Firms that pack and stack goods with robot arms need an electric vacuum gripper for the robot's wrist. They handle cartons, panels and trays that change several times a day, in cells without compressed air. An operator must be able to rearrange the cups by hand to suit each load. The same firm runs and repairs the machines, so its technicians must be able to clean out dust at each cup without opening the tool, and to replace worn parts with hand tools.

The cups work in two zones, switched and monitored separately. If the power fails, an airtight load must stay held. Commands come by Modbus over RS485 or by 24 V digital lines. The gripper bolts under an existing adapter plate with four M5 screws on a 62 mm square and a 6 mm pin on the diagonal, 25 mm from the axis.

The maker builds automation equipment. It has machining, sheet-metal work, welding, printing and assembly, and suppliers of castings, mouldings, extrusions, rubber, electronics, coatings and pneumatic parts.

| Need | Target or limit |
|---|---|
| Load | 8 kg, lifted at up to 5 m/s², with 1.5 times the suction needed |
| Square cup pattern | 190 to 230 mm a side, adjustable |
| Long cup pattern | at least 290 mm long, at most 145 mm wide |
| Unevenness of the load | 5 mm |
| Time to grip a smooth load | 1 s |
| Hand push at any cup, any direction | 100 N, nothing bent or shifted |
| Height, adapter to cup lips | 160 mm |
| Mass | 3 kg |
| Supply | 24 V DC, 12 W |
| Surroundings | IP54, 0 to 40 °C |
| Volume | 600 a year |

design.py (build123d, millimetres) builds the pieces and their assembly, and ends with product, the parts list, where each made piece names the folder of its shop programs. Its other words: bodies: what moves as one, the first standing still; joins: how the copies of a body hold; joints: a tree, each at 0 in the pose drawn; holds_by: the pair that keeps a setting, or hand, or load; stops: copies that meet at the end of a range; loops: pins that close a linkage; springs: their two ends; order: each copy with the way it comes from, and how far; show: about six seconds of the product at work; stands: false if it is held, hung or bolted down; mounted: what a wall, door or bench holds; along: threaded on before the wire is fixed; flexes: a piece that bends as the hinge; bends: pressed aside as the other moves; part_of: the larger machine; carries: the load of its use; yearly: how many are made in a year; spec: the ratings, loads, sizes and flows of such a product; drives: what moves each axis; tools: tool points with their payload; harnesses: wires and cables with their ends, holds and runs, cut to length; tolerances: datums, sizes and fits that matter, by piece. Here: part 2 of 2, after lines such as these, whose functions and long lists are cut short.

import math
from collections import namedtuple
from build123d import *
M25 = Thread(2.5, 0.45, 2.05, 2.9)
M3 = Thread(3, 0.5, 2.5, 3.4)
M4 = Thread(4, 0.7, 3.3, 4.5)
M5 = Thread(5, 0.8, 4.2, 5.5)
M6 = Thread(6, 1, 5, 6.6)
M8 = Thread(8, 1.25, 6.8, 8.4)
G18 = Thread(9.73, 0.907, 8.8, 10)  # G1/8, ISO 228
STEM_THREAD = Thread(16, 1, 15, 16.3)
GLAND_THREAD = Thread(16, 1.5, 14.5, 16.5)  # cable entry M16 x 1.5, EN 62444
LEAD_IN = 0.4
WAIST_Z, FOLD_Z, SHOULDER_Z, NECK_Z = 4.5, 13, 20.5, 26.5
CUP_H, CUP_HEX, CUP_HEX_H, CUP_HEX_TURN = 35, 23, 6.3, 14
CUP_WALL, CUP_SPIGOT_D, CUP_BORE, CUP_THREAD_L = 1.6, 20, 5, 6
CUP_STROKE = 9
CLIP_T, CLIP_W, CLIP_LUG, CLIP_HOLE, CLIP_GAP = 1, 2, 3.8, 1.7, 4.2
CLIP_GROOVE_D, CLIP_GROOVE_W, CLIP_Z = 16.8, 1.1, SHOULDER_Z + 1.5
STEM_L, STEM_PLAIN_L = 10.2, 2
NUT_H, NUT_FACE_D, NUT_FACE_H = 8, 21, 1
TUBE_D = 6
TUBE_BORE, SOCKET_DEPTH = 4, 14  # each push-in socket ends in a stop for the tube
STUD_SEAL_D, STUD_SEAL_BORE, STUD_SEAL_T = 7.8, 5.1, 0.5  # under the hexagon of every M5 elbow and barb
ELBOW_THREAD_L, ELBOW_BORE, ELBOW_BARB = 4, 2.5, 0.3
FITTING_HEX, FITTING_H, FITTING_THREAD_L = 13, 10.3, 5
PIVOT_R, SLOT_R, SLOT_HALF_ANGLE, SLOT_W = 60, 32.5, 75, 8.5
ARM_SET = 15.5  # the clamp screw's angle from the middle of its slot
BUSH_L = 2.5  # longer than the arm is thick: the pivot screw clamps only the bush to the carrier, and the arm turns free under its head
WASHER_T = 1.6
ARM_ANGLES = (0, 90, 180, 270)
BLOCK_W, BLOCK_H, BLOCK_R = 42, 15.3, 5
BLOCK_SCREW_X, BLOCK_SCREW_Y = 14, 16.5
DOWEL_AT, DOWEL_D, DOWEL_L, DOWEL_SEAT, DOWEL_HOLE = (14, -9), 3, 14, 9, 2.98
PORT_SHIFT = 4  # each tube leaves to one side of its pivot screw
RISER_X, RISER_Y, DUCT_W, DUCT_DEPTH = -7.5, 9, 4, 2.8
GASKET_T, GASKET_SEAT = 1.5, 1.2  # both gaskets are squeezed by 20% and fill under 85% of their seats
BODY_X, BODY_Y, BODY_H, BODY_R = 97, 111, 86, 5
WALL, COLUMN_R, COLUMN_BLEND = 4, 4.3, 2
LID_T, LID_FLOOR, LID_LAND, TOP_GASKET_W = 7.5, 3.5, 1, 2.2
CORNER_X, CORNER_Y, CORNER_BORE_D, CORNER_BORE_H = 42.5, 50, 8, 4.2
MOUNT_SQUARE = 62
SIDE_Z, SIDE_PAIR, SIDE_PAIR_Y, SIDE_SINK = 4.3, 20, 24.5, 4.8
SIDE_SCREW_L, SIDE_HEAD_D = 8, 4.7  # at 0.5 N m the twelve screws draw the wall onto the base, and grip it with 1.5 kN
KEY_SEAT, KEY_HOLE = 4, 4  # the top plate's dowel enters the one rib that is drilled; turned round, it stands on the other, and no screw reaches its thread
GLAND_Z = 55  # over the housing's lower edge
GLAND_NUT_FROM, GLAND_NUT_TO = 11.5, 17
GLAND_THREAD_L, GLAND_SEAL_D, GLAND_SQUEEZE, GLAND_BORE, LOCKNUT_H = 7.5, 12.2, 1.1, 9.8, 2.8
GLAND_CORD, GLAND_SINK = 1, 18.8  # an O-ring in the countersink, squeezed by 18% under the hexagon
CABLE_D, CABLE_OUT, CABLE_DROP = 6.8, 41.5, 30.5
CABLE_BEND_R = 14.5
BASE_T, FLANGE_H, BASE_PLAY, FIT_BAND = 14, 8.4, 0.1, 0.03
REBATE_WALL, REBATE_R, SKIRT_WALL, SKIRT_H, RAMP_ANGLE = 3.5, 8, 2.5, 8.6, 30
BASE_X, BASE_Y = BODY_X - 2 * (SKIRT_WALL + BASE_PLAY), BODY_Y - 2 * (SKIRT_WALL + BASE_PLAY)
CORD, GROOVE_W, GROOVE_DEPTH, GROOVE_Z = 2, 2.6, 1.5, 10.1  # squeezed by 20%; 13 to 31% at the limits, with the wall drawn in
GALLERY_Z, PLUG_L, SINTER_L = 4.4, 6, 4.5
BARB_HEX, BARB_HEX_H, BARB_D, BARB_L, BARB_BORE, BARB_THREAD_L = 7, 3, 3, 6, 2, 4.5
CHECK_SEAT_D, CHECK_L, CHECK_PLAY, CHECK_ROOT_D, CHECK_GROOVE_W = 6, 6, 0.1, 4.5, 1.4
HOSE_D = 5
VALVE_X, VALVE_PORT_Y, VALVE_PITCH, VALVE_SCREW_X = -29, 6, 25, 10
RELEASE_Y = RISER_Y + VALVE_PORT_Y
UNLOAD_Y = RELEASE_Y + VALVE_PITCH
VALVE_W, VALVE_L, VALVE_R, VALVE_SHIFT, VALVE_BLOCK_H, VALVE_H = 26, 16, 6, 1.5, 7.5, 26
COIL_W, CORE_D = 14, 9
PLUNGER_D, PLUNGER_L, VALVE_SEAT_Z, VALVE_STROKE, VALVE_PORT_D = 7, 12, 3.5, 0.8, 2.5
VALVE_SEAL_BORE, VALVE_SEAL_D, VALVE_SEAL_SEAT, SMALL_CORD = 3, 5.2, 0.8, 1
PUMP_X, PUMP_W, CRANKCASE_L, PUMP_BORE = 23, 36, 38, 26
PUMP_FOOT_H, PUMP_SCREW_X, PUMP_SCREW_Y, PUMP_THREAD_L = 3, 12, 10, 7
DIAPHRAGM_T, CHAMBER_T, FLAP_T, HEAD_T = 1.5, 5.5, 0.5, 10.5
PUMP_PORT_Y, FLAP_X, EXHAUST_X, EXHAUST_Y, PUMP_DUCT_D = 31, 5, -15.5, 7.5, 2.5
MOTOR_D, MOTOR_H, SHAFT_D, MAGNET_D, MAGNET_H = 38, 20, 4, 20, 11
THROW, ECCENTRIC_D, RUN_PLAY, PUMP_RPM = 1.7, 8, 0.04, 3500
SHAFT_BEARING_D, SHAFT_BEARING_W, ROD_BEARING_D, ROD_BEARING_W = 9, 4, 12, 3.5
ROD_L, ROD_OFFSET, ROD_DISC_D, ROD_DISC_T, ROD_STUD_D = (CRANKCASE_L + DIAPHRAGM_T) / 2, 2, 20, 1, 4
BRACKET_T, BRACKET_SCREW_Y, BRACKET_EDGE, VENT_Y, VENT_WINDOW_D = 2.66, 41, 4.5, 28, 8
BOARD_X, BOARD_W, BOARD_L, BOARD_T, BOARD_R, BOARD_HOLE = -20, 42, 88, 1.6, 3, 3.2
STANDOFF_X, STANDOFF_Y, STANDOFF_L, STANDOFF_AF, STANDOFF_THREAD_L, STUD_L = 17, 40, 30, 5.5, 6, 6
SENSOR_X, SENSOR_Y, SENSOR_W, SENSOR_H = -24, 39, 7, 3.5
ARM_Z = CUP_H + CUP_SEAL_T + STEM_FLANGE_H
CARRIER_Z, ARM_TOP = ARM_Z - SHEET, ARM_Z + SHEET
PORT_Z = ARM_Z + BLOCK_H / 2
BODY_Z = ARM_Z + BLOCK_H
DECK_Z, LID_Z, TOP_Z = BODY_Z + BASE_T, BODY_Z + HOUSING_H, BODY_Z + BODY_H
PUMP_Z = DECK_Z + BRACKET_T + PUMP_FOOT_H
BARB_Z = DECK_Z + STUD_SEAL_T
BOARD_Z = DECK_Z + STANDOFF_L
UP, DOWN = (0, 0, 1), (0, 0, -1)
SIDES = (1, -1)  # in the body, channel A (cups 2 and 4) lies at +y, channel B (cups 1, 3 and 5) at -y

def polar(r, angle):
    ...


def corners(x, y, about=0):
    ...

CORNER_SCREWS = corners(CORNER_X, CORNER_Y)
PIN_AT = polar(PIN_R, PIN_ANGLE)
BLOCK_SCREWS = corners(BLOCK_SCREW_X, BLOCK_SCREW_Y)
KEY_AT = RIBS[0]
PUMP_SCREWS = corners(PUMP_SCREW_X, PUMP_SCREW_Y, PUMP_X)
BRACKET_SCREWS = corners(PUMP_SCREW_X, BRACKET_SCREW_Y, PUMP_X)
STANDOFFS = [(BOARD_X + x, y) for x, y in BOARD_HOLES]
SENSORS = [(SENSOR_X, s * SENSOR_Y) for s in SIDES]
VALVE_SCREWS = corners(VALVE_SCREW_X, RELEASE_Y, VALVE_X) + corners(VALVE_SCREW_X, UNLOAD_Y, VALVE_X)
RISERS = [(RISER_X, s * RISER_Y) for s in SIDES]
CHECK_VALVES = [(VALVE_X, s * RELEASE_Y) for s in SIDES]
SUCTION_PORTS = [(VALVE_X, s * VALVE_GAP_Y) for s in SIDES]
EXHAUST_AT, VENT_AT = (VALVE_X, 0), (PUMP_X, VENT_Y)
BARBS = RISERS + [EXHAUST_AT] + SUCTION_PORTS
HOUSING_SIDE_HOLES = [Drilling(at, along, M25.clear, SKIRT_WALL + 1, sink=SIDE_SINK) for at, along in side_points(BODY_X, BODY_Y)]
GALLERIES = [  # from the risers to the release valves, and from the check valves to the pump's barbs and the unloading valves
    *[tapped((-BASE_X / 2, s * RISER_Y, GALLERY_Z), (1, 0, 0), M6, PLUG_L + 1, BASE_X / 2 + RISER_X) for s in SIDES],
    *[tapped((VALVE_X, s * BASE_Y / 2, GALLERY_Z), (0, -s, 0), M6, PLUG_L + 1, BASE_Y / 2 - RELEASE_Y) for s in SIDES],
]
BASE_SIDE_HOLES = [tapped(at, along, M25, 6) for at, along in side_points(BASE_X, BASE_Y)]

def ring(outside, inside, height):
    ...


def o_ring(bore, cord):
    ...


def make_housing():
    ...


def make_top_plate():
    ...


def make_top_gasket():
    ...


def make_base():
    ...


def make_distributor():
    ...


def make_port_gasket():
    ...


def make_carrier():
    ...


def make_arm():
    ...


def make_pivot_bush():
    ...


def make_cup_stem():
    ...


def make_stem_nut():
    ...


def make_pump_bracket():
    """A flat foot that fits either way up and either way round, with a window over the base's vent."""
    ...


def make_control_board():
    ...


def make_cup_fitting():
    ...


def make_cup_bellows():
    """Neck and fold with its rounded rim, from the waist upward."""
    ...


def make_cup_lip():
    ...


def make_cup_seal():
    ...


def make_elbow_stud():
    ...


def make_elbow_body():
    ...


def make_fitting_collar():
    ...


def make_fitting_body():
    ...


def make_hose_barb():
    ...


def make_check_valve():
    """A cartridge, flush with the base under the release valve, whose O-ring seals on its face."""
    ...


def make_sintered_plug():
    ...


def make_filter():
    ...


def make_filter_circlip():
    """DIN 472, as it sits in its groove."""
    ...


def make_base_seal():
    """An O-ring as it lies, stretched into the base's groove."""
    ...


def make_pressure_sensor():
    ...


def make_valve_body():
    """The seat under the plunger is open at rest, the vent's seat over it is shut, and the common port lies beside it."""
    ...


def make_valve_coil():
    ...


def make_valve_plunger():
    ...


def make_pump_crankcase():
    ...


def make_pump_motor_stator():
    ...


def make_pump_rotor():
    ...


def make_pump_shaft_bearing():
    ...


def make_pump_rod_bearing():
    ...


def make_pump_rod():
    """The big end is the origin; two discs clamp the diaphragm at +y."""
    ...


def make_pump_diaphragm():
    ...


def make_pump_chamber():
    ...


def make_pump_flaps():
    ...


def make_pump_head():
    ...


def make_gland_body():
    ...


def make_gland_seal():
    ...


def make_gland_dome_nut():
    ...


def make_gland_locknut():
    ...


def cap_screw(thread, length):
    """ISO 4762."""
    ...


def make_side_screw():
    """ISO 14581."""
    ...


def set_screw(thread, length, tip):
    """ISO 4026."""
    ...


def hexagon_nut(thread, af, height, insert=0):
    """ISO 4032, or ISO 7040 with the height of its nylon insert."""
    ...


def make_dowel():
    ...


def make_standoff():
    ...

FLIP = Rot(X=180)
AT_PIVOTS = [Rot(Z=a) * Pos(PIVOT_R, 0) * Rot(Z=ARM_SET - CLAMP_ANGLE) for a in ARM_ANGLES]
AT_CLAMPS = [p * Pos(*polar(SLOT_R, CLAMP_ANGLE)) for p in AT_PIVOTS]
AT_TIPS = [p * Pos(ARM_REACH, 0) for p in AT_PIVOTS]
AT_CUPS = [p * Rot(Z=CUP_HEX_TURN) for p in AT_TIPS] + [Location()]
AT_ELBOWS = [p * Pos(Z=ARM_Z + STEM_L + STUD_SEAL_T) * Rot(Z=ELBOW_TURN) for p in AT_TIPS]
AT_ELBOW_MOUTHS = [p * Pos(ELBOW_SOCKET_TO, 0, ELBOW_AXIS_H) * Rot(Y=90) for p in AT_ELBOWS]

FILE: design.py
AT_PORTS = [Rot(Z=a) * Pos(BLOCK_W / 2, PORT_SHIFT, PORT_Z) * Rot(Y=90) * Rot(Z=30) for a in ARM_ANGLES]
AT_PORT_MOUTHS = [p * Pos(Z=FITTING_H) for p in AT_PORTS]
AT_BODY = Pos(Z=BODY_Z)
AT_GLAND = AT_BODY * Pos(-BODY_X / 2, 0, GLAND_Z) * Rot(Y=-90)
AT_VALVES = [Pos(VALVE_X, s * y, DECK_Z) * Rot(Z=90 - 90 * s) for y in (RELEASE_Y, UNLOAD_Y) for s in SIDES]
AT_PUMP = Pos(PUMP_X, 0, PUMP_Z + PUMP_W / 2)
AT_PUMP_SIDES = [AT_PUMP, AT_PUMP * FLIP]
AT_HEADS = [p * Pos(Y=CRANKCASE_L / 2) * Rot(X=-90) for p in AT_PUMP_SIDES]
AT_RODS = [p * Pos(X=THROW) * Rot(Z=math.degrees(math.asin(THROW / ROD_L))) for p in AT_PUMP_SIDES]
AT_PLUGS = [AT_BODY * Plane(g.at, z_dir=-Vector(g.along)).location * Pos(Z=-LEAD_IN) for g in GALLERIES]
AT_SIDE_SCREWS = [AT_BODY * Plane(h.at, z_dir=-Vector(h.along)).location for h in HOUSING_SIDE_HOLES]

if __name__ == "__main__":

    def copies(piece, places, z=0):
        return [place * Pos(Z=z) * piece for place in places]

    def on_level(points, z, turn=Location()):
        return [Pos(x, y, z) * turn for x, y in points]

    arm_screw, sintered_plug = cap_screw(M8, 16), make_sintered_plug()
    assembly = Compound(children=[
        AT_BODY * make_base(),  # Base-1
        AT_BODY * make_housing(),  # Housing-1
        Pos(Z=LID_Z) * make_top_plate(),  # Top plate-1
        Pos(Z=LID_Z - (GASKET_T - GASKET_SEAT) / 2) * make_top_gasket(),  # Top gasket-1
        *copies(cap_screw(M4, 10), on_level(CORNER_SCREWS, TOP_Z - CORNER_BORE_H)),  # Corner screw, thread lock
        *copies(make_side_screw(), AT_SIDE_SCREWS),  # Side screw, thread lock
        AT_BODY * Pos(Z=GROOVE_Z + GROOVE_W / 2) * make_base_seal(),  # Base O-ring-1
        AT_GLAND * make_gland_body(),  # Gland body-1
        AT_GLAND * Pos(Z=GLAND_NUT_FROM - GLAND_SQUEEZE / 2) * make_gland_seal(),  # Gland seal-1
        AT_GLAND * Pos(Z=-0.38 * GLAND_CORD) * o_ring(GLAND_THREAD.d, GLAND_CORD),  # Gland O-ring-1
        AT_GLAND * make_gland_dome_nut(),  # Gland dome nut-1
        AT_GLAND * Pos(Z=-WALL - LOCKNUT_H) * make_gland_locknut(),  # Gland locknut-1
        *copies(set_screw(M6, PLUG_L, 4.8), AT_PLUGS),  # Gallery plug
        Pos(*EXHAUST_AT, BODY_Z) * sintered_plug,  # Silencer-1
        Pos(*VENT_AT, BODY_Z) * sintered_plug,  # Vent plug-1
        *copies(make_hose_barb(), on_level(BARBS, BARB_Z)),  # Hose barb
        *copies(make_check_valve(), on_level(CHECK_VALVES, DECK_Z)),  # Check valve
        *copies(o_ring(CHECK_ROOT_D, SMALL_CORD), on_level(CHECK_VALVES, DECK_Z - CHECK_L / 2)),  # Check valve O-ring
        *copies(make_valve_body(), AT_VALVES),  # Valve body
        *copies(make_valve_coil(), AT_VALVES),  # Valve coil
        *copies(make_valve_plunger(), AT_VALVES, VALVE_SEAT_Z + VALVE_STROKE),  # Valve plunger
        *copies(o_ring(VALVE_SEAL_BORE, SMALL_CORD), [p * Pos(Y=y) for p in AT_VALVES for y in (0, -VALVE_PORT_Y)], VALVE_SEAL_SEAT / 2),  # Valve O-ring
        *copies(cap_screw(M3, 12), on_level(VALVE_SCREWS, DECK_Z + VALVE_BLOCK_H)),  # Valve screw, thread lock
        Pos(PUMP_X, 0, DECK_Z) * make_pump_bracket(),  # Pump bracket-1
        *copies(cap_screw(M3, 8), on_level(PUMP_SCREWS, DECK_Z, FLIP) + on_level(BRACKET_SCREWS, DECK_Z + BRACKET_T)),  # Bracket screw, thread lock
        AT_PUMP * make_pump_crankcase(),  # Pump crankcase-1
        AT_PUMP * make_pump_motor_stator(),  # Pump motor stator-1
        AT_PUMP * make_pump_rotor(),  # Pump rotor-1
        *copies(make_pump_shaft_bearing(), [AT_PUMP, AT_PUMP * Pos(Z=MOTOR_H - 1)], PUMP_W / 2 - SHAFT_BEARING_W),  # Pump shaft bearing
        *copies(make_pump_rod_bearing(), AT_RODS, ROD_OFFSET - ROD_BEARING_W / 2),  # Pump rod bearing
        *copies(make_pump_rod(), AT_RODS),  # Pump rod
        *copies(make_pump_diaphragm(), AT_HEADS),  # Pump diaphragm
        *copies(make_pump_chamber(), AT_HEADS, DIAPHRAGM_T),  # Pump chamber
        *copies(make_pump_flaps(), AT_HEADS, DIAPHRAGM_T + CHAMBER_T),  # Pump flaps
        *copies(make_pump_head(), AT_HEADS, DIAPHRAGM_T + CHAMBER_T + FLAP_T),  # Pump head
        *copies(make_standoff(), on_level(STANDOFFS, DECK_Z)),  # Standoff
        Pos(BOARD_X, 0, BOARD_Z) * make_control_board(),  # Control board-1
        *copies(make_pressure_sensor(), on_level(SENSORS, BOARD_Z + BOARD_T)),  # Pressure sensor
        *copies(cap_screw(M3, 6), on_level(STANDOFFS, BOARD_Z + BOARD_T)),  # Board screw, thread lock
        Pos(Z=BODY_Z - (GASKET_T + GASKET_SEAT) / 2) * make_port_gasket(),  # Port gasket-1
        Pos(Z=ARM_Z) * make_distributor(),  # Distributor-1
        *copies(make_dowel(), [Pos(*DOWEL_AT, BODY_Z - DOWEL_SEAT), Pos(*KEY_AT, LID_Z + GASKET_SEAT + KEY_SEAT - DOWEL_L)]),  # Dowel
        *copies(make_fitting_body(), AT_PORTS),  # Fitting body
        *copies(make_fitting_collar(), AT_PORT_MOUTHS),  # Fitting collar
        Pos(Z=CARRIER_Z) * make_carrier(),  # Carrier-1
        *copies(cap_screw(M4, 25), on_level(BLOCK_SCREWS, CARRIER_Z, FLIP)),  # Carrier screw, thread lock
        *copies(make_arm(), AT_PIVOTS, ARM_Z),  # Arm
        *copies(make_pivot_bush(), AT_PIVOTS, ARM_Z),  # Pivot bush
        *copies(arm_screw, AT_PIVOTS, ARM_Z + BUSH_L),  # Pivot screw
        *copies(ring(16, M8.clear, WASHER_T), AT_PIVOTS, CARRIER_Z - WASHER_T),  # Pivot washer
        *copies(hexagon_nut(M8, 13, 6.8, 2.4), [p * Pos(Z=CARRIER_Z - WASHER_T) * FLIP for p in AT_PIVOTS]),  # Pivot nut
        *copies(arm_screw, AT_CLAMPS, ARM_TOP),  # Clamp screw
        *copies(hexagon_nut(M8, 13, 6.8), [p * Pos(Z=CARRIER_Z) * FLIP for p in AT_CLAMPS]),  # Clamp nut
        *copies(make_cup_stem(), AT_TIPS, ARM_Z),  # Cup stem
        *copies(make_stem_nut(), AT_TIPS, ARM_TOP),  # Stem nut
        *copies(ring(STUD_SEAL_D, STUD_SEAL_BORE, STUD_SEAL_T), AT_ELBOWS + on_level(BARBS, BARB_Z), -STUD_SEAL_T),  # Stud sealing ring
        *copies(make_elbow_stud(), AT_ELBOWS),  # Elbow stud
        *copies(make_elbow_body(), AT_ELBOWS),  # Elbow body
        *copies(make_cup_seal(), AT_CUPS, CUP_H),  # Sealing ring
        *copies(make_cup_fitting(), AT_CUPS),  # Cup fitting
        *copies(make_cup_bellows(), AT_CUPS, WAIST_Z),  # Cup bellows
        *copies(make_cup_lip(), AT_CUPS),  # Suction cup lip
        *copies(make_filter(), AT_CUPS, CLIP_Z + CLIP_T),  # Filter
        *copies(make_filter_circlip(), AT_CUPS, CLIP_Z),  # Filter circlip
    ])


# ---- Product ----

ARMS = VALVES = FOUR = range(1, 5)  # valves 1 and 2 release channels A and B, 3 and 4 unload their pump heads
CUPS, CHANNELS = range(1, 6), range(1, 3)
ARM_RANGE = [-SLOT_HALF_ANGLE - ARM_SET, SLOT_HALF_ANGLE - ARM_SET]
PAYLOAD_KG = 8
ANODISED, BLACK, POLISHED = "#70747f anodised aluminium", "#1c1c1c anodised aluminium", "polished stainless steel"
CUP = "bellows suction cup 40 mm, 1.5 folds, nitrile, G1/8 male, with a 16 mm seat for a mesh disc, 42 N"
ELBOW = "push-in elbow M5, 6 mm tube, white, tall stud"
FITTING = "compact push-in fitting G1/8 with captive seal, 6 mm tube, straight, 13 across flats, 18 long"
GLAND = "brass cable gland M16 x 1.5, long thread, 19 across flats, cable 5 to 9 mm, IP68"
VALVE = "miniature solenoid valve 3/2 for vacuum, open at rest, spring return, 24 V DC 2 W"
PUMP = "twin-head diaphragm vacuum pump 10 L/min, -80 kPa, brushless motor 24 V 10 W with Hall sensors and driver"


def point(place, x=0, y=0, z=0):
    return [round(v, 3) for v in (place * Pos(x, y, z)).position]


def way(place):
    return [round(v, 5) for v in place.z_axis.direction]


def named(piece, numbers):
    return [f"{piece}-{n}" for n in numbers]


def unit(n, *pieces):
    return [f"{piece}-{n}" for piece in pieces]


def threaded(thread, male, z0, z1, x=0, y=0):
    return {"male": male, "d": thread.d, "pitch": thread.pitch, "from": [x, y, z0], "to": [x, y, z1]}


def made(folder, material, finish, *threads):
    return {"folder": folder, "material": material, "finish": finish} | ({"threads": threads} if threads else {})


def bought(name, material, finish, grams, *threads):
    return {"bought": name, "material": material, "finish": finish, "grams": grams} | ({"threads": threads} if threads else {})


def held_sides(inset, z, off=BODY_X / 5):
    """The four side faces that lie this far inside the body's outline, each held to its place."""
    x, y = BODY_X / 2 - inset, BODY_Y / 2 - inset
    return [{"at": [*at, z], "place": FIT_BAND} for at in ((x, off), (-x, off), (off, y), (off, -y))]


def held_holes(holes, depth):
    return [{"at": list(Vector(hole.at) + Vector(hole.along) * depth), "position": 0.1} for hole in holes]


def put(names, side=UP, travel=40):
    return {"put": names, "from": side, "travel": travel}


PIECES = {
    "Base": made("base", "aluminium 6061-T6", ANODISED),
    "Housing": made("housing", "aluminium 6063-T6", ANODISED),
    "Top plate": made("top_plate", "aluminium 6061-T6", ANODISED),
    "Distributor": made("distributor", "aluminium 6061-T6", ANODISED),
    "Carrier": made("carrier", "stainless spring steel 301", POLISHED),
    "Arm": made("arm", "stainless spring steel 301", POLISHED),
    "Pivot bush": made("pivot_bush", "phosphor bronze", "bronze"),
    "Cup stem": made("cup_stem", "aluminium 6061-T6", "aluminium", threaded(STEM_THREAD, True, STEM_L, STEM_PLAIN_L)),
    "Stem nut": made("stem_nut", "free-cutting steel 11SMnPb30", "#969799 nickel", threaded(STEM_THREAD, False, 0, NUT_H)),
    "Pump bracket": made("pump_bracket", "aluminium 5052-H32", "aluminium"),
    "Top gasket": made("top_gasket", "rubber NBR", "black rubber"),
    "Port gasket": made("port_gasket", "rubber NBR", "black rubber"),
    "Control board": made("control_board", "FR4", "green"),
    "Corner screw, thread lock": {"bought": "ISO4762 M4x10", "finish": "stainless steel"},
    "Carrier screw, thread lock": {"bought": "ISO4762 M4x25", "finish": "stainless steel"},
    "Valve screw, thread lock": {"bought": "ISO4762 M3x12"},
    "Bracket screw, thread lock": {"bought": "ISO4762 M3x8"},
    "Board screw, thread lock": {"bought": "ISO4762 M3x6"},
    "Pivot screw": {"bought": "ISO4762 M8x16", "finish": "stainless steel"},
    "Clamp screw": {"bought": "ISO4762 M8x16", "finish": "stainless steel"},
    "Pivot washer": {"bought": "ISO7089 M8", "finish": "stainless steel"},
    "Pivot nut": {"bought": "ISO7040 M8", "finish": "stainless steel"},
    "Clamp nut": {"bought": "ISO4032 M8", "finish": "stainless steel"},
    "Gallery plug": {"bought": "ISO4026 M6x6", "finish": "stainless steel"},  # set in thread sealant
    "Dowel": {"bought": "ISO2338 3x14"},
    "Valve O-ring": {"bought": "ORING 3x1", "material": "rubber NBR"},
    "Check valve O-ring": {"bought": "ORING 4.5x1", "material": "rubber NBR"},
    "Side screw, thread lock": bought("hexalobular countersunk screw ISO 14581 M2.5 x 8, A2-70, black", "stainless steel 304", "blackened steel", 0.3,
                                      threaded(M25, True, (M25.d - SIDE_SINK) / 2, -SIDE_SCREW_L)),
    "Base O-ring": bought("O-ring 114 x 2, NBR 70", "rubber NBR", "black rubber", 1.4),
    "Gland O-ring": {"bought": "ORING 16x1"},
    "Gland body": bought(GLAND, "brass", "chrome", 17, threaded(GLAND_THREAD, True, 0, -GLAND_THREAD_L)),
    "Gland seal": bought(GLAND, "rubber NBR", "black rubber", 0.8),
    "Gland dome nut": bought(GLAND, "brass", "chrome", 9.7),
    "Gland locknut": bought("gland locknut M16 x 1.5", "brass", "nickel", 2.4, threaded(GLAND_THREAD, False, 0, LOCKNUT_H)),
    "Silencer": bought("flush sintered silencer G1/8, hexagon socket 5", "sintered bronze", "bronze", 1.7, threaded(G18, True, 0, SINTER_L)),
    "Vent plug": bought("flush sintered vent plug G1/8, hexagon socket 5", "sintered bronze", "bronze", 1.7, threaded(G18, True, 0, SINTER_L)),
    "Hose barb": bought("barb fitting M5, 3 mm hose", "brass", "brass", 1.6, threaded(M5, True, 0, -BARB_THREAD_L)),
    "Check valve": bought("check valve cartridge 6 x 6, silicone duckbill", "brass", "nickel", 1.1),
    "Filter": bought("rimmed mesh filter disc 15.8 x 1, 80 micron", "stainless steel 304", "stainless steel", 0.4),
    "Filter circlip": bought("bore circlip DIN 472 16 x 1, groove 16.8 x 1.1", "spring steel", "blackened spring steel", 0.6) | {"flexible": True},
    "Valve body": bought(VALVE, "PBT-GF30", "light grey plastic", 10),
    "Valve coil": bought(VALVE, "copper", "black plastic", 19),
    "Valve plunger": bought(VALVE, "stainless steel 430", "steel", 2.6),
    "Pump crankcase": bought(PUMP, "aluminium A380", "aluminium", 85,
                             *[threaded(M3, False, -PUMP_W / 2 - PUMP_FOOT_H, PUMP_THREAD_L - PUMP_W / 2 - PUMP_FOOT_H, x, y)
                               for x, y in corners(PUMP_SCREW_X, PUMP_SCREW_Y)]),
    "Pump motor stator": bought(PUMP, "steel", "zinc steel", 100),
    "Pump rotor": bought(PUMP, "steel", "steel", 36),
    "Pump shaft bearing": bought(PUMP, "bearing steel 100Cr6", "steel", 1),  # 684ZZ
    "Pump rod bearing": bought(PUMP, "bearing steel 100Cr6", "steel", 1),  # MR128ZZ
    "Pump rod": bought(PUMP, "PPS-GF40", "beige plastic", 1.5),
    "Pump diaphragm": bought(PUMP, "rubber EPDM", "black rubber", 2.2),
    "Pump chamber": bought(PUMP, "PPS-GF40", "dark grey plastic", 9.5),
    "Pump flaps": bought(PUMP, "rubber EPDM", "black rubber", 0.7),
    "Pump head": bought(PUMP, "PPS-GF40", "dark grey plastic", 26),
    "Standoff": bought("male-female hexagon standoff M3 x 30 + 6, 5.5 across flats, brass", "brass", "brass", 6.68,
                       threaded(M3, True, -1.5 * M3.pitch, -STUD_L), threaded(M3, False, STANDOFF_L, STANDOFF_L - STANDOFF_THREAD_L)),
    "Pressure sensor": bought("pressure sensor XGZP6859D, -100 to 0 kPa, I2C, 5 V", "PPS-GF40", "black plastic", 0.4),
    "Fitting body": bought(FITTING, "brass", "nickel", 7, threaded(G18, True, 0, -FITTING_THREAD_L)),
    "Fitting collar": bought(FITTING, "acetal (POM)", "black plastic", 0.2),
    "Elbow stud": bought(ELBOW, "brass", "nickel", 3.5, threaded(M5, True, 0, -ELBOW_THREAD_L)),
    "Elbow body": bought(ELBOW, "PBT", "white plastic", 3.9),
    "Sealing ring": bought("flat sealing ring 10 x 14 x 1 for G1/8, black polyamide", "PA6", "black plastic", 0.1),
    "Stud sealing ring": bought("flat sealing ring 5.1 x 7.8 x 0.5 for M5, black polyamide", "PA6", "black plastic", 0.02),
    "Cup fitting": bought(CUP, "aluminium", BLACK, 14, threaded(G18, True, CUP_H, CUP_H + CUP_THREAD_L)),
    "Cup bellows": bought(CUP, "rubber NBR", "black rubber", 8),
    "Suction cup lip": bought(CUP, "rubber NBR", "black rubber", 1.4),
}

ORDER = [
    {"put": ["Base-1"]},
    *[put([f"Gallery plug-{n}"], way(place), 10) for n, place in enumerate(AT_PLUGS, 1)],
    put(["Silencer-1", "Vent plug-1"], DOWN, 10),
    put(named("Stud sealing ring", range(5, 10))),
    put(named("Hose barb", range(1, 6))),
    *[step for n in CHANNELS for step in (
        {"group": f"check valve {n}", "steps": [{"put": [f"Check valve-{n}"]}, put([f"Check valve O-ring-{n}"], DOWN, 10)]},
        put([f"@check valve {n}"]),
    )],
    put(["Base O-ring-1"]),
    put(named("Valve O-ring", range(1, 9))),
    *[put(unit(n, "Valve body", "Valve coil", "Valve plunger")) for n in VALVES],
    put(named("Valve screw, thread lock", range(1, 9))),
    put(named("Standoff", FOUR)),  # with thread lock
    {"group": "pump", "steps": [
        {"put": unit(1, "Pump crankcase", "Pump motor stator", "Pump rotor") + [
            copy for n in CHANNELS for copy in unit(n, "Pump shaft bearing", "Pump rod bearing", "Pump rod", "Pump diaphragm", "Pump chamber", "Pump flaps", "Pump head")]},
        put(["Pump bracket-1"], DOWN),
        put(named("Bracket screw, thread lock", FOUR), DOWN),
    ]},
    put(["@pump"], UP, 50),
    put(named("Bracket screw, thread lock", range(5, 9)), UP, 60),
    {"group": "board", "steps": [{"put": ["Control board-1"]}, put(named("Pressure sensor", CHANNELS), UP, 15)]},
    put(["@board"], UP, 45),
    put(named("Board screw, thread lock", FOUR)),
    {"group": "housing", "steps": [
        {"put": ["Housing-1"]},
        put(["Gland O-ring-1"], way(AT_GLAND), 15),
        put(unit(1, "Gland body", "Gland seal", "Gland dome nut"), way(AT_GLAND), 15),
        put(["Gland locknut-1"], (1, 0, 0), 15),
    ]},
    put(["@housing"], UP, 90),
    *[put([f"Side screw, thread lock-{n}"], way(place), 10) for n, place in enumerate(AT_SIDE_SCREWS, 1)],
    put(["Top gasket-1"]),
    {"group": "lid", "steps": [{"put": ["Top plate-1"]}, put(["Dowel-2"], DOWN)]},
    put(["@lid"]),
    put(named("Corner screw, thread lock", FOUR)),
    {"group": "distributor", "steps": [
        {"put": ["Distributor-1"]},
        put(["Dowel-1"]),
        *[put(unit(n, "Fitting body", "Fitting collar"), way(place), 15) for n, place in zip(ARMS, AT_PORTS)],
        put(["Port gasket-1"]),
    ]},
    {"group": "carrier", "steps": [
        {"put": ["Carrier-1"]},
        put(named("Pivot bush", ARMS)),
        put(named("Arm", ARMS)),
        put(named("Pivot screw", ARMS) + named("Clamp screw", ARMS)),
        put(named("Pivot washer", ARMS), DOWN),
        put(named("Pivot nut", ARMS) + named("Clamp nut", ARMS), DOWN),
        put(named("Cup stem", ARMS), DOWN),
        put(named("Sealing ring", ARMS), DOWN),
        *[put(unit(n, "Cup fitting", "Cup bellows", "Suction cup lip"), DOWN) for n in ARMS],
        put(named("Stem nut", ARMS)),  # with thread lock; the cup's hexagon holds the stem
        put(named("Stud sealing ring", ARMS)),
        *[put(unit(n, "Elbow stud", "Elbow body")) for n in ARMS],
    ]},
    put(["@distributor"], DOWN),  # from here on the body lies on its top plate
    put(["@carrier"], DOWN),
    put(named("Carrier screw, thread lock", FOUR), DOWN),
    put(["Sealing ring-5"], DOWN),
    put(unit(5, "Cup fitting", "Cup bellows", "Suction cup lip"), DOWN),
    put(named("Filter", CUPS), DOWN),
    put(named("Filter circlip", CUPS), DOWN),
]

# Rails: 24 V from the robot by the lead, 0.5 A rated and 3.8 A peak, through a 4 A fuse and a diode; 5 V, 0.1 A, from the board's converter.
# Pump motor (driver and Hall sensors built in): 24 V, speed command and speed pulse from J2.
# Valves: 24 V through a 1 A fuse of their own, 85 mA each, switched by Q1 to Q4; each channel's pair has one plug, J3 or J4.
# Digital lines, both ways PNP at 24 V: two grip inputs by U6 and U7; two status outputs, 0.1 A each, from the short-proof high-side switches U8 and U9.
# Vacuum sensors: 5 V and I2C, on the board. A vacuum that builds up while the cups are still in the air is reported as blocked filters, not as a grip.
# There is no stop button: without power the valves and check valves keep the grip on a tight load.
TUBE_WAY = [(46, 6.5, 48.5), (60, 11.5, 51.5), (80.5, 18.5, 56.5), (99, 28, 61), (119.5, 45.5, 65), (130, 58.5, 67)]
TUBE_L = (174, 179, 174, 179)  # from stop to stop, with slack for the whole swing; on the narrow sides the tube goes round the pivot screw
SUCTION_HOSE_L, EXHAUST_HOSE_L, SENSOR_HOSE_L = 47, 47, 96
LEAD_CORES = [("VIN", "red", 1), ("IN1", "white", 0.01), ("IN2", "brown", 0.01), ("OUT2", "pink", 0.1),
              ("GND", "black", 1), ("RS485_A", "green", 0.05), ("RS485_B", "yellow", 0.05), ("OUT1", "grey", 0.1)]
CABLE_Z, PUMP_PORT_Z, BOARD_TOP = BODY_Z + GLAND_Z, PUMP_Z + PUMP_W / 2, BOARD_Z + BOARD_T
PUMP_FACE_X, CABLE_X = PUMP_X - PUMP_W / 2, -BODY_X / 2 - CABLE_OUT
CABLE_BEND = [[CABLE_X + CABLE_BEND_R + x, 0, CABLE_Z - CABLE_BEND_R + z] for x, z in (polar(CABLE_BEND_R, angle) for angle in (180, 150, 120, 90))]


def hose(name, kind, d, after, start, end, length, *points):
    ends = {key: {"on": on, "by": "fitting", "at": at, "out": out} for key, (on, at, out) in zip("ab", (start, end))}
    return {"name": name, "after": after, "ends": ends, "runs": [["a", length, *points, "b"]], "cables": [{"kind": kind, "d": d, "from": "a", "to": "b"}]}


def cup_tube(n):
    """It is pushed home to the stop in both sockets, whose collets grip it."""
    port, elbow = AT_PORT_MOUTHS[n - 1], AT_ELBOW_MOUTHS[n - 1]
    harness = hose(f"Cup tube {n}", "black PU hose 6x4", TUBE_D, "Cup fitting-5", (f"Fitting body-{n}", point(port, z=-SOCKET_DEPTH), way(port)),
                   (f"Elbow body-{n}", point(elbow, z=-SOCKET_DEPTH), way(elbow)), SOCKET_DEPTH, "port", TUBE_L[n - 1] - 2 * SOCKET_DEPTH,
                   *[point(Rot(Z=ARM_ANGLES[n - 1]), *p) for p in TUBE_WAY], "elbow", SOCKET_DEPTH)
    harness["holds"] = {"port": {"by": f"Fitting collar-{n}", "at": point(port), "along": way(port)},
                        "elbow": {"by": f"Elbow body-{n}", "at": point(elbow), "along": way(elbow)}}
    return harness


def on_barb(at):
    return f"Hose barb-{BARBS.index(at) + 1}", [*at, BARB_Z + BARB_HEX_H], UP


def pump_hose(name, pump_piece, y, barb, length):
    """It goes on its barb while the base is still bare."""
    harness = hose(name, "clear silicone hose 5x3", HOSE_D, "Hose barb-1", (pump_piece, [PUMP_FACE_X, y, PUMP_PORT_Z], [-1, 0, 0]), on_barb(barb), length)
    harness["ends"]["a"]["after"] = "Bracket screw, thread lock-5"
    return harness


def sensor_hose(n):
    """It goes on its barb before the board is fitted, and afterwards, in a slack bow, on the sensor's upright port."""
    riser, sensor, port_z = RISERS[n - 1], SENSORS[n - 1], BOARD_TOP + SENSOR_H
    crown = [(a + b) / 2 for a, b in zip(riser, sensor)] + [port_z + BARB_L + math.dist(riser, sensor) / 2]
    harness = hose(f"Sensor hose {n}", "clear silicone hose 5x3", HOSE_D, "Bracket screw, thread lock-5", on_barb(riser),
                   (f"Pressure sensor-{n}", [*sensor, port_z], UP), SENSOR_HOSE_L, [*riser, port_z], crown)
    harness["ends"]["b"]["after"] = "Board screw, thread lock-1"
    return harness


def valve_lead(n):
    side, channel, lead_z = SIDES[n - 1], "AB"[n - 1], DECK_Z + VALVE_H - 3
    coils = {key: {"on": f"Valve coil-{copy}", "by": "lead", "at": [VALVE_X + COIL_W / 2, side * y, lead_z], "out": [1, 0, 0], "row": [0, 1, 0], "pitch": 2}
             for key, copy, y in (("release", n, RELEASE_Y + 3), ("unload", n + 2, UNLOAD_Y))}
    x, past_the_board = VALVE_X + COIL_W, side * (BOARD_L / 2 + 3)
    return {
        "name": f"Valve lead {channel}", "after": "Board screw, thread lock-1",
        "ends": coils | {"board": {"board": "Control board-1", "ref": f"J{2 + n}", "keyed": "each lead reaches only the socket at its own end of the board"}},
        "holds": {"fork": {"at": [x, past_the_board, BOARD_TOP + 2], "along": UP}},
        "runs": [["release", 40, [x, side * PUMP_PORT_Y, BOARD_Z - 2], "fork"], ["unload", 18, "fork"], ["fork", 30, [x, past_the_board - side * 3, BOARD_TOP + 15], "board"]],
        "wires": [wire for pin, key in ((1, "release"), (3, "unload")) for wire in (
            ["+24V_VALVES", f"board.{pin}", f"{key}.1", "AWG26 red", 0.1], [f"{key.upper()}_{channel}_COIL", f"board.{pin + 1}", f"{key}.2", "AWG26 black", 0.1])],
    }


PUMP_LEAD = {
    "name": "Pump lead", "after": "Board screw, thread lock-1",
    "ends": {"motor": {"on": "Pump motor stator-1", "by": "lead", "at": point(AT_PUMP, y=MOTOR_D / 2, z=PUMP_W / 2 + 5), "out": [0, 1, 0], "row": [1, 0, 0], "pitch": 1.6},
             "board": {"board": "Control board-1", "ref": "J2"}},
    "runs": [["motor", 48, [PUMP_X - 10, 29, BOARD_TOP + 19], [PUMP_FACE_X - 4, 28, BOARD_TOP + 27], "board"]],
    "wires": [["+24V", "board.1", "motor.1", "AWG22 red", 0.5], ["PUMP_PWM", "board.2", "motor.2", "AWG26 blue", 0.01],
              ["GND", "board.3", "motor.3", "AWG22 black", 0.5], ["PUMP_FG", "board.4", "motor.4", "AWG26 yellow", 0.01]],
}
# The robot lead is threaded through the gland while the housing is still empty, and drawn well out of it. On the bench it is given
# its plug and tested; then it is drawn back and clamped, and only plugged in once the housing is on the base
ROBOT_LEAD = {  # it goes on to the robot, and is drawn only to just past its bend
    "name": "Robot lead", "after": "Gland locknut-1",
    "ends": {"robot": {"by": "open", "at": [CABLE_X, 0, CABLE_Z - CABLE_DROP], "out": UP},
             "jacket": {"by": "strip", "at": point(AT_GLAND, z=-GLAND_THREAD_L), "along": [1, 0, 0]},
             "board": {"board": "Control board-1", "ref": "J1", "fitted_in_place": True, "after": "Side screw, thread lock-12"}},
    "holds": {"gland": {"by": "Gland seal-1", "at": point(AT_GLAND, z=GLAND_NUT_TO - 1), "along": [1, 0, 0]}},
    "runs": [["robot", 49.5, *CABLE_BEND, "gland"],
             ["gland", GLAND_NUT_TO - 1 + GLAND_THREAD_L, "jacket"],
             ["jacket", 46, [BOARD_X - 14, 0, BOARD_TOP + 18], [BOARD_X - 7, 0, BOARD_TOP + 29], "board"]],
    "cables": [{"kind": "4x2x0.34 twisted-pair PUR cable, black", "d": CABLE_D, "from": "robot", "to": "jacket",
                "cores": [[net, str(pin), str(pin), colour, amps] for pin, (net, colour, amps) in enumerate(LEAD_CORES, 1)]}],
    "wires": [[net, f"jacket.{pin}", f"board.{pin}", f"0.34 mm2 {colour} flex", amps] for pin, (net, colour, amps) in enumerate(LEAD_CORES, 1)],
}
HARNESSES = [
    *[cup_tube(n) for n in ARMS],
    *[pump_hose(f"Suction hose {n}", f"Pump head-{n}", side * PUMP_PORT_Y, port, SUCTION_HOSE_L) for n, side, port in zip(CHANNELS, SIDES, SUCTION_PORTS)],
    pump_hose("Exhaust hose", "Pump crankcase-1", 0, EXHAUST_AT, EXHAUST_HOSE_L),
    *[sensor_hose(n) for n in CHANNELS],
    *[valve_lead(n) for n in CHANNELS],
    PUMP_LEAD,
    ROBOT_LEAD,
]

CUP_CARRIERS = [f"arm {n}" for n in ARMS] + ["body"]


def swing(*angles):
    return {f"swivel {n}": angle for n, angle in zip(ARMS, angles)}


def bellows(stroke):
    return {f"bellows {n}": stroke for n in CUPS}


def valves(stroke, *numbers):
    return {f"valve {n}": stroke for n in numbers}


product = {
    "name": "Electric vacuum gripper with four swivel arms and five suction cups",
    "yearly": 600,
    "pieces": PIECES,

    "bodies": {
        "body": ["Top plate-1"],
        **{f"arm {n}": unit(n, "Arm", "Clamp screw", "Clamp nut", "Cup stem", "Stem nut", "Elbow stud", "Elbow body",
                            "Stud sealing ring", "Sealing ring", "Cup fitting", "Cup bellows", "Filter", "Filter circlip") for n in ARMS},
        **{f"lip {n}": [f"Suction cup lip-{n}"] for n in CUPS},
        "pump rotor": ["Pump rotor-1"],
        **{f"rod {n}": unit(n, "Pump rod", "Pump rod bearing") for n in CHANNELS},
        **{f"plunger {n}": [f"Valve plunger-{n}"] for n in VALVES},
    },
    "joins": [
        ["Dowel-1", "Distributor-1", "press"],
        ["Dowel-2", "Top plate-1", "press"],
        *[[f"Pressure sensor-{n}", "Control board-1", "solder"] for n in CHANNELS],
        *[[f"Elbow body-{n}", f"Elbow stud-{n}", "snap"] for n in ARMS],  # comes snapped on, and still swivels on the stud
    ],
    "joints": [
        # Only the clamp screw is slackened to set an arm; at 10 N m it holds about 30 N m, against 2.5 from the rated load hanging sideways.
        # The pivot screw is tightened once, to 6 N m, on the bench
        *[{"name": f"swivel {n}", "type": "hinge", "on": "body", "moves": f"arm {n}", "at": point(place, z=ARM_Z), "axis": UP,
           "range": ARM_RANGE, "holds_by": [f"Clamp nut-{n}", "Carrier-1"]} for n, place in zip(ARMS, AT_PIVOTS)],
        # Vacuum and load move each lip, which also tilts; the fold's own spring brings it back
        *[{"name": f"bellows {n}", "type": "slide", "on": on, "moves": f"lip {n}", "at": point(place, z=WAIST_Z), "axis": UP,
           "range": [0, CUP_STROKE], "flexes": f"Cup bellows-{n}", "holds_by": "load"} for n, place, on in zip(CUPS, AT_CUPS, CUP_CARRIERS)],
        {"name": "pump", "type": "hinge", "on": "body", "moves": "pump rotor", "at": point(AT_PUMP, z=PUMP_W / 2), "axis": UP},
        *[{"name": f"big end {n}", "type": "hinge", "on": "pump rotor", "moves": f"rod {n}", "at": point(place, z=ROD_OFFSET), "axis": UP}
          for n, place in zip(CHANNELS, AT_RODS)],
        *[{"name": f"valve {n}", "type": "slide", "on": "body", "moves": f"plunger {n}", "at": point(place, z=VALVE_BLOCK_H), "axis": DOWN,
           "range": [0, VALVE_STROKE]} for n, place in zip(VALVES, AT_VALVES)],
    ],
    "stops": [{"joint": f"swivel {n}", "at": end, "between": [f"Clamp screw-{n}", "Carrier-1"]} for n in ARMS for end in ARM_RANGE],
    "loops": [{"between": ["body", f"rod {n}"], "type": "slot", "along": [0, 1, 0], "at": point(place, y=ROD_L), "axis": UP}
              for n, place in zip(CHANNELS, AT_RODS)],
    "bends": [unit(n, "Pump diaphragm", "Pump rod") for n in CHANNELS],
    "springs": [{"copy": f"Cup bellows-{n}", "from": [f"lip {n}", point(place, z=WAIST_Z)], "to": [on, point(place, z=NECK_Z)]}
                for n, place, on in zip(CUPS, AT_CUPS, CUP_CARRIERS)],
    "drives": [
        {"joint": "pump", "by": ["Pump motor stator-1", "Pump rotor-1"], "rated": 0.025, "peak": 0.15, "speed": PUMP_RPM * 6},
        *[{"joint": f"valve {n}", "by": unit(n, "Valve coil", "Valve plunger"), "rated": 4, "peak": 6, "speed": 80} for n in VALVES],
    ],
    "tools": [{"on": "Suction cup lip-5", "at": [0, 0, 0], "payload_kg": PAYLOAD_KG}],  # all five cups share the load, with 210 N at -60 kPa
    "harnesses": HARNESSES,
    "order": ORDER,
    "show": [
        {"move": swing(-85, -15, -85, -15), "seconds": 1.2},
        {"move": swing(45, 45, 45, 45), "seconds": 1.4},
        {"move": swing(0, 0, 0, 0), "seconds": 0.8},
        {"move": {"pump": 1080} | bellows(CUP_STROKE), "seconds": 1, "steady": True},
        {"move": {"pump": 1296} | valves(VALVE_STROKE, 3), "seconds": 0.2, "steady": True},
        {"move": {"pump": 2160}, "seconds": 0.8, "steady": True},
        {"move": valves(VALVE_STROKE, *VALVES), "seconds": 0.2},
        {"move": bellows(0), "seconds": 0.4},
        {"move": valves(0, *VALVES), "seconds": 0.2},
    ],
    "carries": [{"on": named("Cup fitting", CUPS), "newtons": 80}],  # it reaches the fittings through the vacuum in the cups
    "stands": False,
    "mounted": ["Top plate-1"],
    "part_of": "robot arm",
    "tolerances": {
        "Top plate": {"general": "ISO 2768-mK", "datums": [[(BODY_X - LID_LAND) / 2, 0, 0], [*PIN_AT, LID_T / 2]],
                      "features": [{"at": [*PIN_AT, LID_T / 2], "size": "H7", "ra": 0.8}, {"at": [(BODY_X - WALL) / 2, 0, GASKET_SEAT], "place": 0.05}]},
        "Distributor": {"general": "ISO 2768-mK", "datums": [[BLOCK_SCREW_X, 0, BLOCK_H]],
                        "features": [{"at": [0, -RISER_Y, BLOCK_H - GASKET_SEAT], "place": 0.05}]},
        "Base": {"general": "ISO 2768-mK", "datums": [[0, 0, BASE_T], [BASE_X / 2, 0, SIDE_Z], [0, BASE_Y / 2, SIDE_Z]],
                 "features": [*held_sides(SKIRT_WALL + BASE_PLAY, SIDE_Z), *held_sides(REBATE_WALL + BASE_PLAY, (FLANGE_H + GROOVE_Z) / 2),
                              *held_sides(REBATE_WALL + BASE_PLAY + GROOVE_DEPTH, GROOVE_Z + GROOVE_W / 2), *held_holes(BASE_SIDE_HOLES, 2),
                              *[{"at": [x + CHECK_ROOT_D / 2, y, BASE_T - CHECK_L], "place": FIT_BAND} for x, y in CHECK_VALVES]]},
        "Housing": {"general": "ISO 2768-mK", "datums": [[*KEY_AT, BASE_T], [BODY_X / 2 - SKIRT_WALL, 0, SIDE_Z], [0, BODY_Y / 2 - SKIRT_WALL, SIDE_Z]],
                    "features": [*held_sides(SKIRT_WALL, SIDE_Z), *held_sides(REBATE_WALL, GROOVE_Z + GROOVE_W / 2), *held_holes(HOUSING_SIDE_HOLES, 2)]},
    },
    "spec": {
        "grams": 2400,
        "size": [None, None, 140],
        "volts": 24, "watts": 12, "ip": 54, "celsius": [0, 40], "rpm": PUMP_RPM,
        "mates": [["Top plate-1", f"holes {MOUNT_SQUARE}"], ["Top plate-1", "M5"], ["Distributor-1", "G1/8"], ["Cup stem-1", "G1/8"]],
        # The 0.8 bar is a vacuum, below the air outside
        "flows": [
            *[{"of": "air", "bar": 0.8, "in": point(AT_PORTS[n], z=FITTING_H), "out": [*port, BARB_Z + BARB_HEX_H],
               "open": {f"valve {n}": 0}, "shut": {f"valve {n}": VALVE_STROKE}, "bore": BARB_BORE} for n, port in zip(CHANNELS, SUCTION_PORTS)],
            *[{"of": "air", "bar": 0.8, "in": point(AT_VALVES[n + 1], z=VALVE_H), "out": [*port, BARB_Z + BARB_HEX_H],
               "open": {f"valve {n + 2}": VALVE_STROKE}, "shut": {f"valve {n + 2}": 0}, "bore": BARB_BORE} for n, port in zip(CHANNELS, SUCTION_PORTS)],
        ],
    },
}
